We build withdrawable 12 kV circuit breakers, and each breaker arm needs a contact that joins it to the cubicle's fixed contact when the truck is racked in.
Please design a double-ended, spring-loaded tulip contact: a socket that grips a round conductor at each end.

1. Both conductors are silver-plated, 49 mm in diameter. The arm tapers to 46 mm over its last 12 mm and has a central M12 thread, with screw and 24 mm washer, for holding the product. The fixed contact has a 5 mm nose radius and enters by 15 to 25 mm; we set the truck's stop to suit.
2. It must work with the fixed contact up to 2.5 mm off the arm's axis.
3. Rating: 1,250 A at 50 Hz, with no more than 50 W lost in the product and temperature rise to IEC 62271-1.
4. It must carry 31.5 kA for 4 s and an 80 kA peak without welding to either conductor. It never switches current.
5. The racking drive can push each contact with 1,200 N.
6. It must stay on the arm when the truck is withdrawn. One fitter replaces it from the free end with hand tools and a push under 300 N. Off the arm, it must stay in one piece.
7. Room: 130 mm diameter about the arm's axis, at full misalignment, and 110 mm length. Mass: 2 kg at most. The switchgear provides the insulation outside this room.
8. Indoor air, with occasional condensation. Service is cleaning and greasing only.
9. We need 20,000 a year at a middle price; fault performance comes before cost. The maker works strip metal and wire. It can pay for two new press tools, and assembles by hand without welding.

The designer's answer:

**What the fault and the misalignment ask**

The rated current is easy to carry; the fault and the 2.5 mm offset decide the layout. The contact needs enough copper for 31.5 kA over 4 s, many contact spots to share 80 kA, and a joint that can lean between two conductors that don't line up.

The first candidate is a slotted copper tube whose tongues bend. In 110 mm of length, a tongue is about 50 mm long. It must open 1.25 mm for grip and 2.5 mm for offset. At 200 MPa its thickness can be only 2 × 50² × 200 / (3 × 120,000 × 3.75) = 0.74 mm. A 50 mm tube that thin has about 116 mm² of copper and would see 271 A/mm² in the fault, which melts it.

So current and springing are separated. Stiff copper fingers bridge the conductors, and separate springs press them inward. Each finger touches each conductor once and can rock on those two points.

**Twenty fingers, standing on edge**

Each finger is 4 mm thick and 96 mm long. Its least depth is 15 mm, at the notches and at the middle spring seat, which gives 60 mm². Rated current is 1,250 / 20 / 60 = 1.04 A/mm². The fault is 26 A/mm², which warms the copper by about 15 K in 4 s (J²ρt/c).

The number of fingers follows from the contact spots. A stretched ring gives nearly the same total inward force however many fingers share it, so the voltage across a spot falls with the square root of their number. With twenty I estimate 0.33 V at the peak, against 0.37 V where silver melts. Twelve would give 0.43 V. Thirty would leave guide teeth only 2.7 mm wide at the root in 3 mm plate, too narrow to blank well.

At the peak, parallel currents also pull each finger inward with about 10⁻⁷ × 4,000² × 19 / 0.036 × 0.074 = 62 N. The constriction at a spot pushes back with about 5 N.

The contact bulges have a 12 mm radius and lie 11 mm from each end. At the least entry of 15 mm, the lower bulge is on the last millimetre of the nose radius and already has 1.22 mm of its 1.25 mm lift. The upper bulge lies 4.5 mm beyond the arm's taper. The free bore is 46.5 mm.

**A disc that is clamped and a ring that floats**

Two 3 mm steel plates keep the fingers upright and evenly spaced. Both are 83 mm across, with twenty slots 4.25 mm wide. Two notches in each finger's inner edge straddle them. Unloaded, the notch floors rest on the slot floors at 33 mm radius, so the springs hold the whole product together off the arm.

The upper plate is a disc with a 13 mm hole. The arm's end bears on it 27.5 mm in, and the M12 screw clamps it. The lower plate is a ring with a 44 mm window, through which screw, washer and socket pass.

Spacers between the plates would be the obvious way to make a firm cage. With the ring fixed, though, a leaning finger lands on its slot floor at 1.25 × 74 / 53.5 = 1.7 mm of offset, short of the 2.5 mm required. The ring is therefore left loose in the notches and moves with the fingers. Only the disc then limits the lean: at 4.7 mm, or 2.8 mm if the screw's clearance lets it sit 0.5 mm off centre.

The notches are 4 mm deep. At the greatest lift of 2.5 mm they still overlap the plates by 1.5 mm.

**Three springs around the outside**

A separate spring behind each finger would need an outer cage to push against. A garter spring reacts against itself and loads all twenty fingers alike.

Each coil is 10 mm across, of 1.7 mm wire, with 92 body turns: 70,000 × 1.7⁴ / (8 × 8.3³ × 92) = 1.39 N/mm. Free length round the ring is 265 mm. The seats stretch it to 308 mm (60 N) and the conductors to 316 mm (70 N). Each spring presses a finger with 2 × 70 × sin 9° = 22 N. From the spring positions, three give 30 N at the fixed contact and 36 N at the arm.

The wire works at about 400 MPa and sees 540 MPa while passing over the fingers' backs. Two such springs would each have to pull 105 N and hold 600 MPa throughout their life.

The wire is stainless 316 because the springs encircle the full current, and magnetic wire would heat. The plates lie mostly inside the tube of current, where the field is weak, so S355 steel serves there.

**Two press tools for three flat parts**

At 400,000 a year the fingers justify a progressive die. They are cut from half-hard copper strip, and shaving the long edges gives smooth bulges and true notch floors. The notches are 4 mm wide, one strip thickness. Tumbling rounds the edges before silver plating.

Disc and ring share one compound die, with a different piercing punch for each. Hole and slot floors come from one stroke, so they are concentric. Both are zinc plated and passivated. The slots have 0.25 mm of clearance to take both coatings.

The springs are coiled, stress relieved and closed by screwing a five-turn nib into seven close turns at the other end, so no weld is needed. No finished parts are bought; screw and washer belong to the arm.

**Building it from the inside out**

1. Ring and disc lie on a stepped mandrel, slots in line.
2. The fingers go in radially and a band holds them. The notches of a reversed finger miss the plates by 4 mm.
3. The middle spring is stretched over a cone into its seats, and the band comes off.
4. The upper spring follows from above and the lower one from below, past the mandrel's narrow base, with the three joints staggered.
5. The mandrel leaves through the lower bore; bores, withdrawal force and resistance are checked.

**Check against the brief**

1. Conductors: met. The stud stops 6.5 mm short of the ring, or 5.5 mm with all axial play taken up.
2. Offset of 2.5 mm: met with the disc centred. With the disc clamped 0.5 mm off centre, the nearest finger clears its slot floor by under 0.1 mm, which tolerances can use up. They must be added up before release, and the disc's hole made a closer fit on the screw if they do; then to be tested.
3. Loss and temperature rise: to be tested. The copper loses under 2 W, so 50 W allows each contact spot about 310 micro-ohms.
4. Fault current: to be tested. The bulk copper is safe, but the margin at the spots is small.
5. Racking force: met by calculation. With the arm fitted, the lower bore closes to 45.5 mm. A centred nose then needs 20 × 25 × tan(26° + 19°) = 500 N at a friction of 0.35. If every finger met the nose at the worst offset angle, it would be about 900 N, or 1,000 N with the strongest springs. The peak should be measured.
6. Retention and service: met by calculation. Fitting takes about 20 × 24.5 × tan(7° + 19°) = 240 N, or 265 N with the strongest springs. Pulling off the fixed contact loads the disc with about 230 N, some 40 MPa at the washer's edge.
7. Room and mass: met. The springs reach 115 mm diameter at full offset; length is 96 mm and mass 1.65 kg.
8. Environment: silver, stainless wire and grease suit it. Zinc touching silver corrodes first under condensation, so its thickness has still to be set by a corrosion test; life is to be tested.
9. Volume and tooling: two press tools and no welding, met. Price: not costed.

The weak spots are the springs and their joints. A 2% error in free length changes the contact force by a tenth, so every spring is tested for 63 to 77 N at working length. The screwed joint relies on its grip and needs an endurance test. The floating ring buys misalignment at the price of a loose part that only the notches hold.

design.py (build123d, millimetres) builds the pieces and their assembly, and ends with product, the parts list, where each made piece names the folder of its shop programs. Its other words: bodies: what moves as one, the first standing still; joints: a tree, each at 0 in the pose drawn; holds_by: the pair that keeps a setting, or hand, or load; flexible: thin and springy; stops: copies that meet at the end of a range; springs: their two ends; order: each copy with the way it comes from, and how far; show: about six seconds of the product at work; bends: pressed aside as the other moves; part_of: the larger machine; yearly: how many are made in a year; spec: the ratings, loads, sizes and flows of such a product; tools: tool points with their payload.

FILE: design.py
"""Double-ended tulip contact, 12 kV, 1250 A: twenty fingers on a guide disc and a guide ring, drawn inward by three garter springs."""
from itertools import accumulate
from math import cos, pi, radians, sin

from build123d import *


# Both bores mate with a 49 mm conductor (tulip 49). The cubicle's fixed contact enters the lower one by 15 to 25.
# The breaker's arm, its nose tapered to 46 over 12, goes home in the upper one: its end bears on the guide disc,
# and its own M12 screw, put in through the guide ring, clamps the disc there against push and pull
STUD_D = 49
ARM_ENTRY = 27.5  # from the fingers' upper ends to the guide disc
BORE_D = 46.5
BORE_R = BORE_D / 2
LIFT = STUD_D / 2 - BORE_R  # of each finger on a centred stud
FULL_LIFT = 2 * LIFT  # off centre, when the facing finger lands on its slot's floor

# Heights
FINGER_L = 96
MIDDLE_Z = 51
SPRING_STEP = 34
SPRING_ZS = [MIDDLE_Z + k * SPRING_STEP for k in (-1, 0, 1)]
CREST_IN = 11  # from each end to the crest of its contact bulge
BULGE_ZS = [CREST_IN, FINGER_L - CREST_IN]

# Finger
FINGERS = 20
FINGER_ANGLES = [(k + 0.5) * 360 / FINGERS for k in range(FINGERS)]
FINGER_T = 4
BACK_R = 48
WAIST_R = 29
BULGE_RADIUS = 12
NECK_RADIUS = 3
SEAT_RADIUS = 7.5
SEAT_FLOOR_R = 44
NOTCH_W = 4
NOTCH_DEPTH = 4  # keeps disc and ring trapped at full lift
NOTCH_CORNER = 0.5
FINGER_CORNER = 1.5
TUMBLED_EDGE = 0.4
STOP_R = WAIST_R + NOTCH_DEPTH  # where the notch's floor lands on the slot's floor

GUIDE_D = 83
GUIDE_T = 3
GUIDE_STEP = 34
GUIDE_ZS = [FINGER_L - ARM_ENTRY - GUIDE_T / 2 - k * GUIDE_STEP for k in (1, 0)]
HOLE_D = 13  # in the disc, for the arm's M12 screw (ISO 273, fine)
WINDOW_D = 44  # in the ring, for that screw, its washer and the wrench
SLOT_W = FINGER_T + 0.25
SLOT_CORNER = 0.3
TOOTH_CORNER = 1.5

# Garter spring, right-handed, of non-magnetic spring-hard wire, 1.39 N/mm: it pulls with 60 N at rest and 70 N with
# both conductors in. Each finger then presses with 30 N on the fixed contact and 36 N on the arm, within a tenth
WIRE_D = 1.7
COIL_D = 10
COIL_R = (COIL_D - WIRE_D) / 2
BODY_TURNS = 92
FREE_LENGTH = 265  # round the closed spring, which the seats stretch to 308 and the conductors to 316
WORKING_PULL = [63, 77]  # newtons with both conductors in; every spring is tested for it
SEATED_R = SEAT_FLOOR_R + COIL_D / 2
DRAWN_IN = 0.2  # it is drawn stretched, and this far into the seats that it presses on
RING_R = SEATED_R - DRAWN_IN
# One end steps down to a nib, which is screwed tight into the close turns of the other end, the socket
SOCKET_TURNS = 7
JOINT_PITCH = 2.3
STEP_PITCH = 5
NIB_TURNS = 5
FREE_NIB_R = 3  # as wound: 0.2 larger across than the socket's thread, which grips it
NIB_R = 2.8  # drawn squeezed, and just clear of the socket
JOINT_L = STEP_PITCH + (SOCKET_TURNS - 0.5) * JOINT_PITCH
JOINT_ANGLES = [238, 130, 40]  # staggered


def make_finger():
    """Lies flat: x is the distance from the contact's axis, y the height."""
    bulge_x = BORE_R + BULGE_RADIUS
    with BuildPart() as finger:
        with BuildSketch() as outline:
            Polygon((BACK_R, 0), (BACK_R, FINGER_L), (bulge_x, FINGER_L), (WAIST_R, BULGE_ZS[1]),
                    (WAIST_R, BULGE_ZS[0]), (bulge_x, 0), align=None)
            # Contact bulges; the finger's ends cut them off flat
            with Locations([(bulge_x, z) for z in BULGE_ZS]):
                Circle(BULGE_RADIUS)
            Rectangle(BACK_R, FINGER_L, align=Align.MIN, mode=Mode.INTERSECT)
            # Spring seats
            with Locations([(SEAT_FLOOR_R + SEAT_RADIUS, z) for z in SPRING_ZS]):
                Circle(SEAT_RADIUS, mode=Mode.SUBTRACT)
            # Corners of the back and the ends, then the necks of the bulges
            fillet([v for v in outline.vertices() if round(v.X, 2) == BACK_R or round(v.Y, 2) in (0, FINGER_L)], FINGER_CORNER)
            fillet([v for v in outline.vertices() if round(v.X, 2) == WAIST_R], NECK_RADIUS)
            # Notches that straddle ring and disc
            with Locations([(WAIST_R, z) for z in GUIDE_ZS]):
                Rectangle(2 * NOTCH_DEPTH, NOTCH_W, mode=Mode.SUBTRACT)
            fillet([v for v in outline.vertices() if min(abs(v.Y - z) for z in GUIDE_ZS) < NOTCH_W], NOTCH_CORNER)
        extrude(amount=FINGER_T / 2, both=True)
        fillet(finger.faces().filter_by(Axis.Z).edges(), TUMBLED_EDGE)
    return finger.part


def slotted_plate(hole_d):
    with BuildPart() as plate:
        with BuildSketch() as outline:
            Circle(GUIDE_D / 2)
            # One slot a finger
            with PolarLocations(STOP_R, FINGERS):
                RectangleRounded(GUIDE_D / 2, SLOT_W, SLOT_CORNER, align=(Align.MIN, Align.CENTER), mode=Mode.SUBTRACT)
            fillet(outline.vertices().group_by(SortBy.DISTANCE)[-1], TOOTH_CORNER)
            Circle(hole_d / 2, mode=Mode.SUBTRACT)
        extrude(amount=GUIDE_T / 2, both=True)
    return plate.part


def make_guide_disc():
    return slotted_plate(HOLE_D)


def make_guide_ring():
    return slotted_plate(WINDOW_D)


def coil_runs(length, nib_r):
    """Nib, step, body and socket of a closed spring so long: turns, pitch, and the coil's radius at the start and the end."""
    return [(NIB_TURNS, JOINT_PITCH, nib_r, nib_r), (1, STEP_PITCH, nib_r, COIL_R),
            (BODY_TURNS, (length - JOINT_L) / BODY_TURNS, COIL_R, COIL_R), (SOCKET_TURNS, JOINT_PITCH, COIL_R, COIL_R)]


def wire_points():
    """Where the fitted wire crosses the spring's middle plane: by turns on its inside and its outside."""
    halves = [(0, -NIB_R)]
    for turns, pitch, start_r, end_r in coil_runs(2 * pi * RING_R, NIB_R):
        halves += turns * [(pitch / 2, (start_r + end_r) / 2), (pitch / 2, -end_r)]
    angles = accumulate(lead / RING_R for lead, _ in halves)
    return [Vector(cos(a), sin(a)) * (RING_R + out) for a, (_, out) in zip(angles, halves)]


def make_garter_spring():
    points = wire_points()
    with BuildPart() as spring:
        with BuildLine():
            for half, ends in enumerate(zip(points, points[1:])):
                TangentArc(*ends, tangent=(0, 0, (-1) ** half))
        with BuildSketch(Plane(points[0])):
            Circle(WIRE_D / 2)
        sweep()
    return spring.part


if __name__ == "__main__":
    finger, spring = make_finger(), make_garter_spring()
    assembly = Compound(children=[
        Location((0, 0, GUIDE_ZS[1]), FINGER_ANGLES[0]) * make_guide_disc(),  # Guide disc-1
        Location((0, 0, GUIDE_ZS[0]), FINGER_ANGLES[0]) * make_guide_ring(),  # Guide ring-1
        *[Rot(Z=a) * Rot(X=90) * finger for a in FINGER_ANGLES],  # Finger
        *[Location((0, 0, z), a) * spring for z, a in zip(SPRING_ZS, JOINT_ANGLES)],  # Garter spring
    ])

OUTWARD = {n: [cos(radians(a)), sin(radians(a)), 0] for n, a in enumerate(FINGER_ANGLES, 1)}
FACING = (1, 1 + FINGERS // 2)


def seat(n, z):
    return [f"finger {n}", [SEAT_FLOOR_R * OUTWARD[n][0], SEAT_FLOOR_R * OUTWARD[n][1], z]]


product = {
    "name": "Tulip contact",
    "yearly": 20000,
    "part_of": "withdrawable circuit breaker",
    "pieces": {
        "Finger": {"folder": "finger", "material": "copper ETP", "finish": "silver"},
        "Guide disc": {"folder": "guide_disc", "material": "structural steel S355", "finish": "#c4b272 passivated zinc"},
        "Guide ring": {"folder": "guide_ring", "material": "structural steel S355", "finish": "#c4b272 passivated zinc"},
        "Garter spring": {"folder": "garter_spring", "material": "stainless steel 316",
                          "finish": "stainless steel", "flexible": True},
    },
    "bodies": {"cage": ["Guide disc-1", "Guide ring-1"], **{f"finger {n}": [f"Finger-{n}"] for n in OUTWARD}},
    # The stud wedges each finger outward in its slots; the springs bring it back to the slots' floors
    "joints": [{"name": f"lift {n}", "type": "slide", "on": "cage", "moves": f"finger {n}", "axis": way,
                "at": [STOP_R * way[0], STOP_R * way[1], MIDDLE_Z], "range": [0, FULL_LIFT], "holds_by": "load"}
               for n, way in OUTWARD.items()],
    "stops": [{"joint": f"lift {n}", "at": 0, "between": [f"Finger-{n}", "Guide disc-1"]} for n in OUTWARD],
    "springs": [{"copy": f"Garter spring-{k}", "from": seat(FACING[0], z), "to": seat(FACING[1], z)}
                for k, z in enumerate(SPRING_ZS, 1)],
    "bends": [[f"Garter spring-{k}", f"Finger-{n}"] for k in (1, 2, 3) for n in OUTWARD if n not in FACING],
    # Ring and disc lie on the steps of a mandrel, which leaves through the lower bore. The fingers stand on its base,
    # where the notches of a reversed one miss them by 4. The closed springs are stretched on over a cone
    "order": [
        {"put": ["Guide ring-1", "Guide disc-1"]},
        *[{"put": [f"Finger-{n}"], "from": way, "travel": 25} for n, way in OUTWARD.items()],
        {"put": ["Garter spring-2"], "from": [0, 0, 1], "travel": 55},
        {"put": ["Garter spring-3"], "from": [0, 0, 1], "travel": 25},
        {"put": ["Garter spring-1"], "from": [0, 0, -1], "travel": 25},
    ],
    "show": [{"move": {f"lift {n}": lift for n in OUTWARD}, "seconds": 2.5} for lift in (LIFT, 0)],
    "spec": {
        "mates": [["Finger-1", "tulip 49", [0, 0, FINGER_L], [0, 0, 1]], ["Finger-1", "tulip 49", [0, 0, 0], [0, 0, -1]]],
        "entry_mm": {"fixed contact, from below": [15, 25], "arm, from above, home on the disc": ARM_ENTRY},
        "swap": {"pull": [0, 0, -1], "grip": "Finger-1", "release": "the arm's M12 screw", "live": False, "tools": True},
        "volts": 12000, "amps": 1250, "hz": 50, "ka": 31.5, "bil_kv": 75, "watts_lost": 40, "cooling": "AN", "grams": 1650,
    },
}
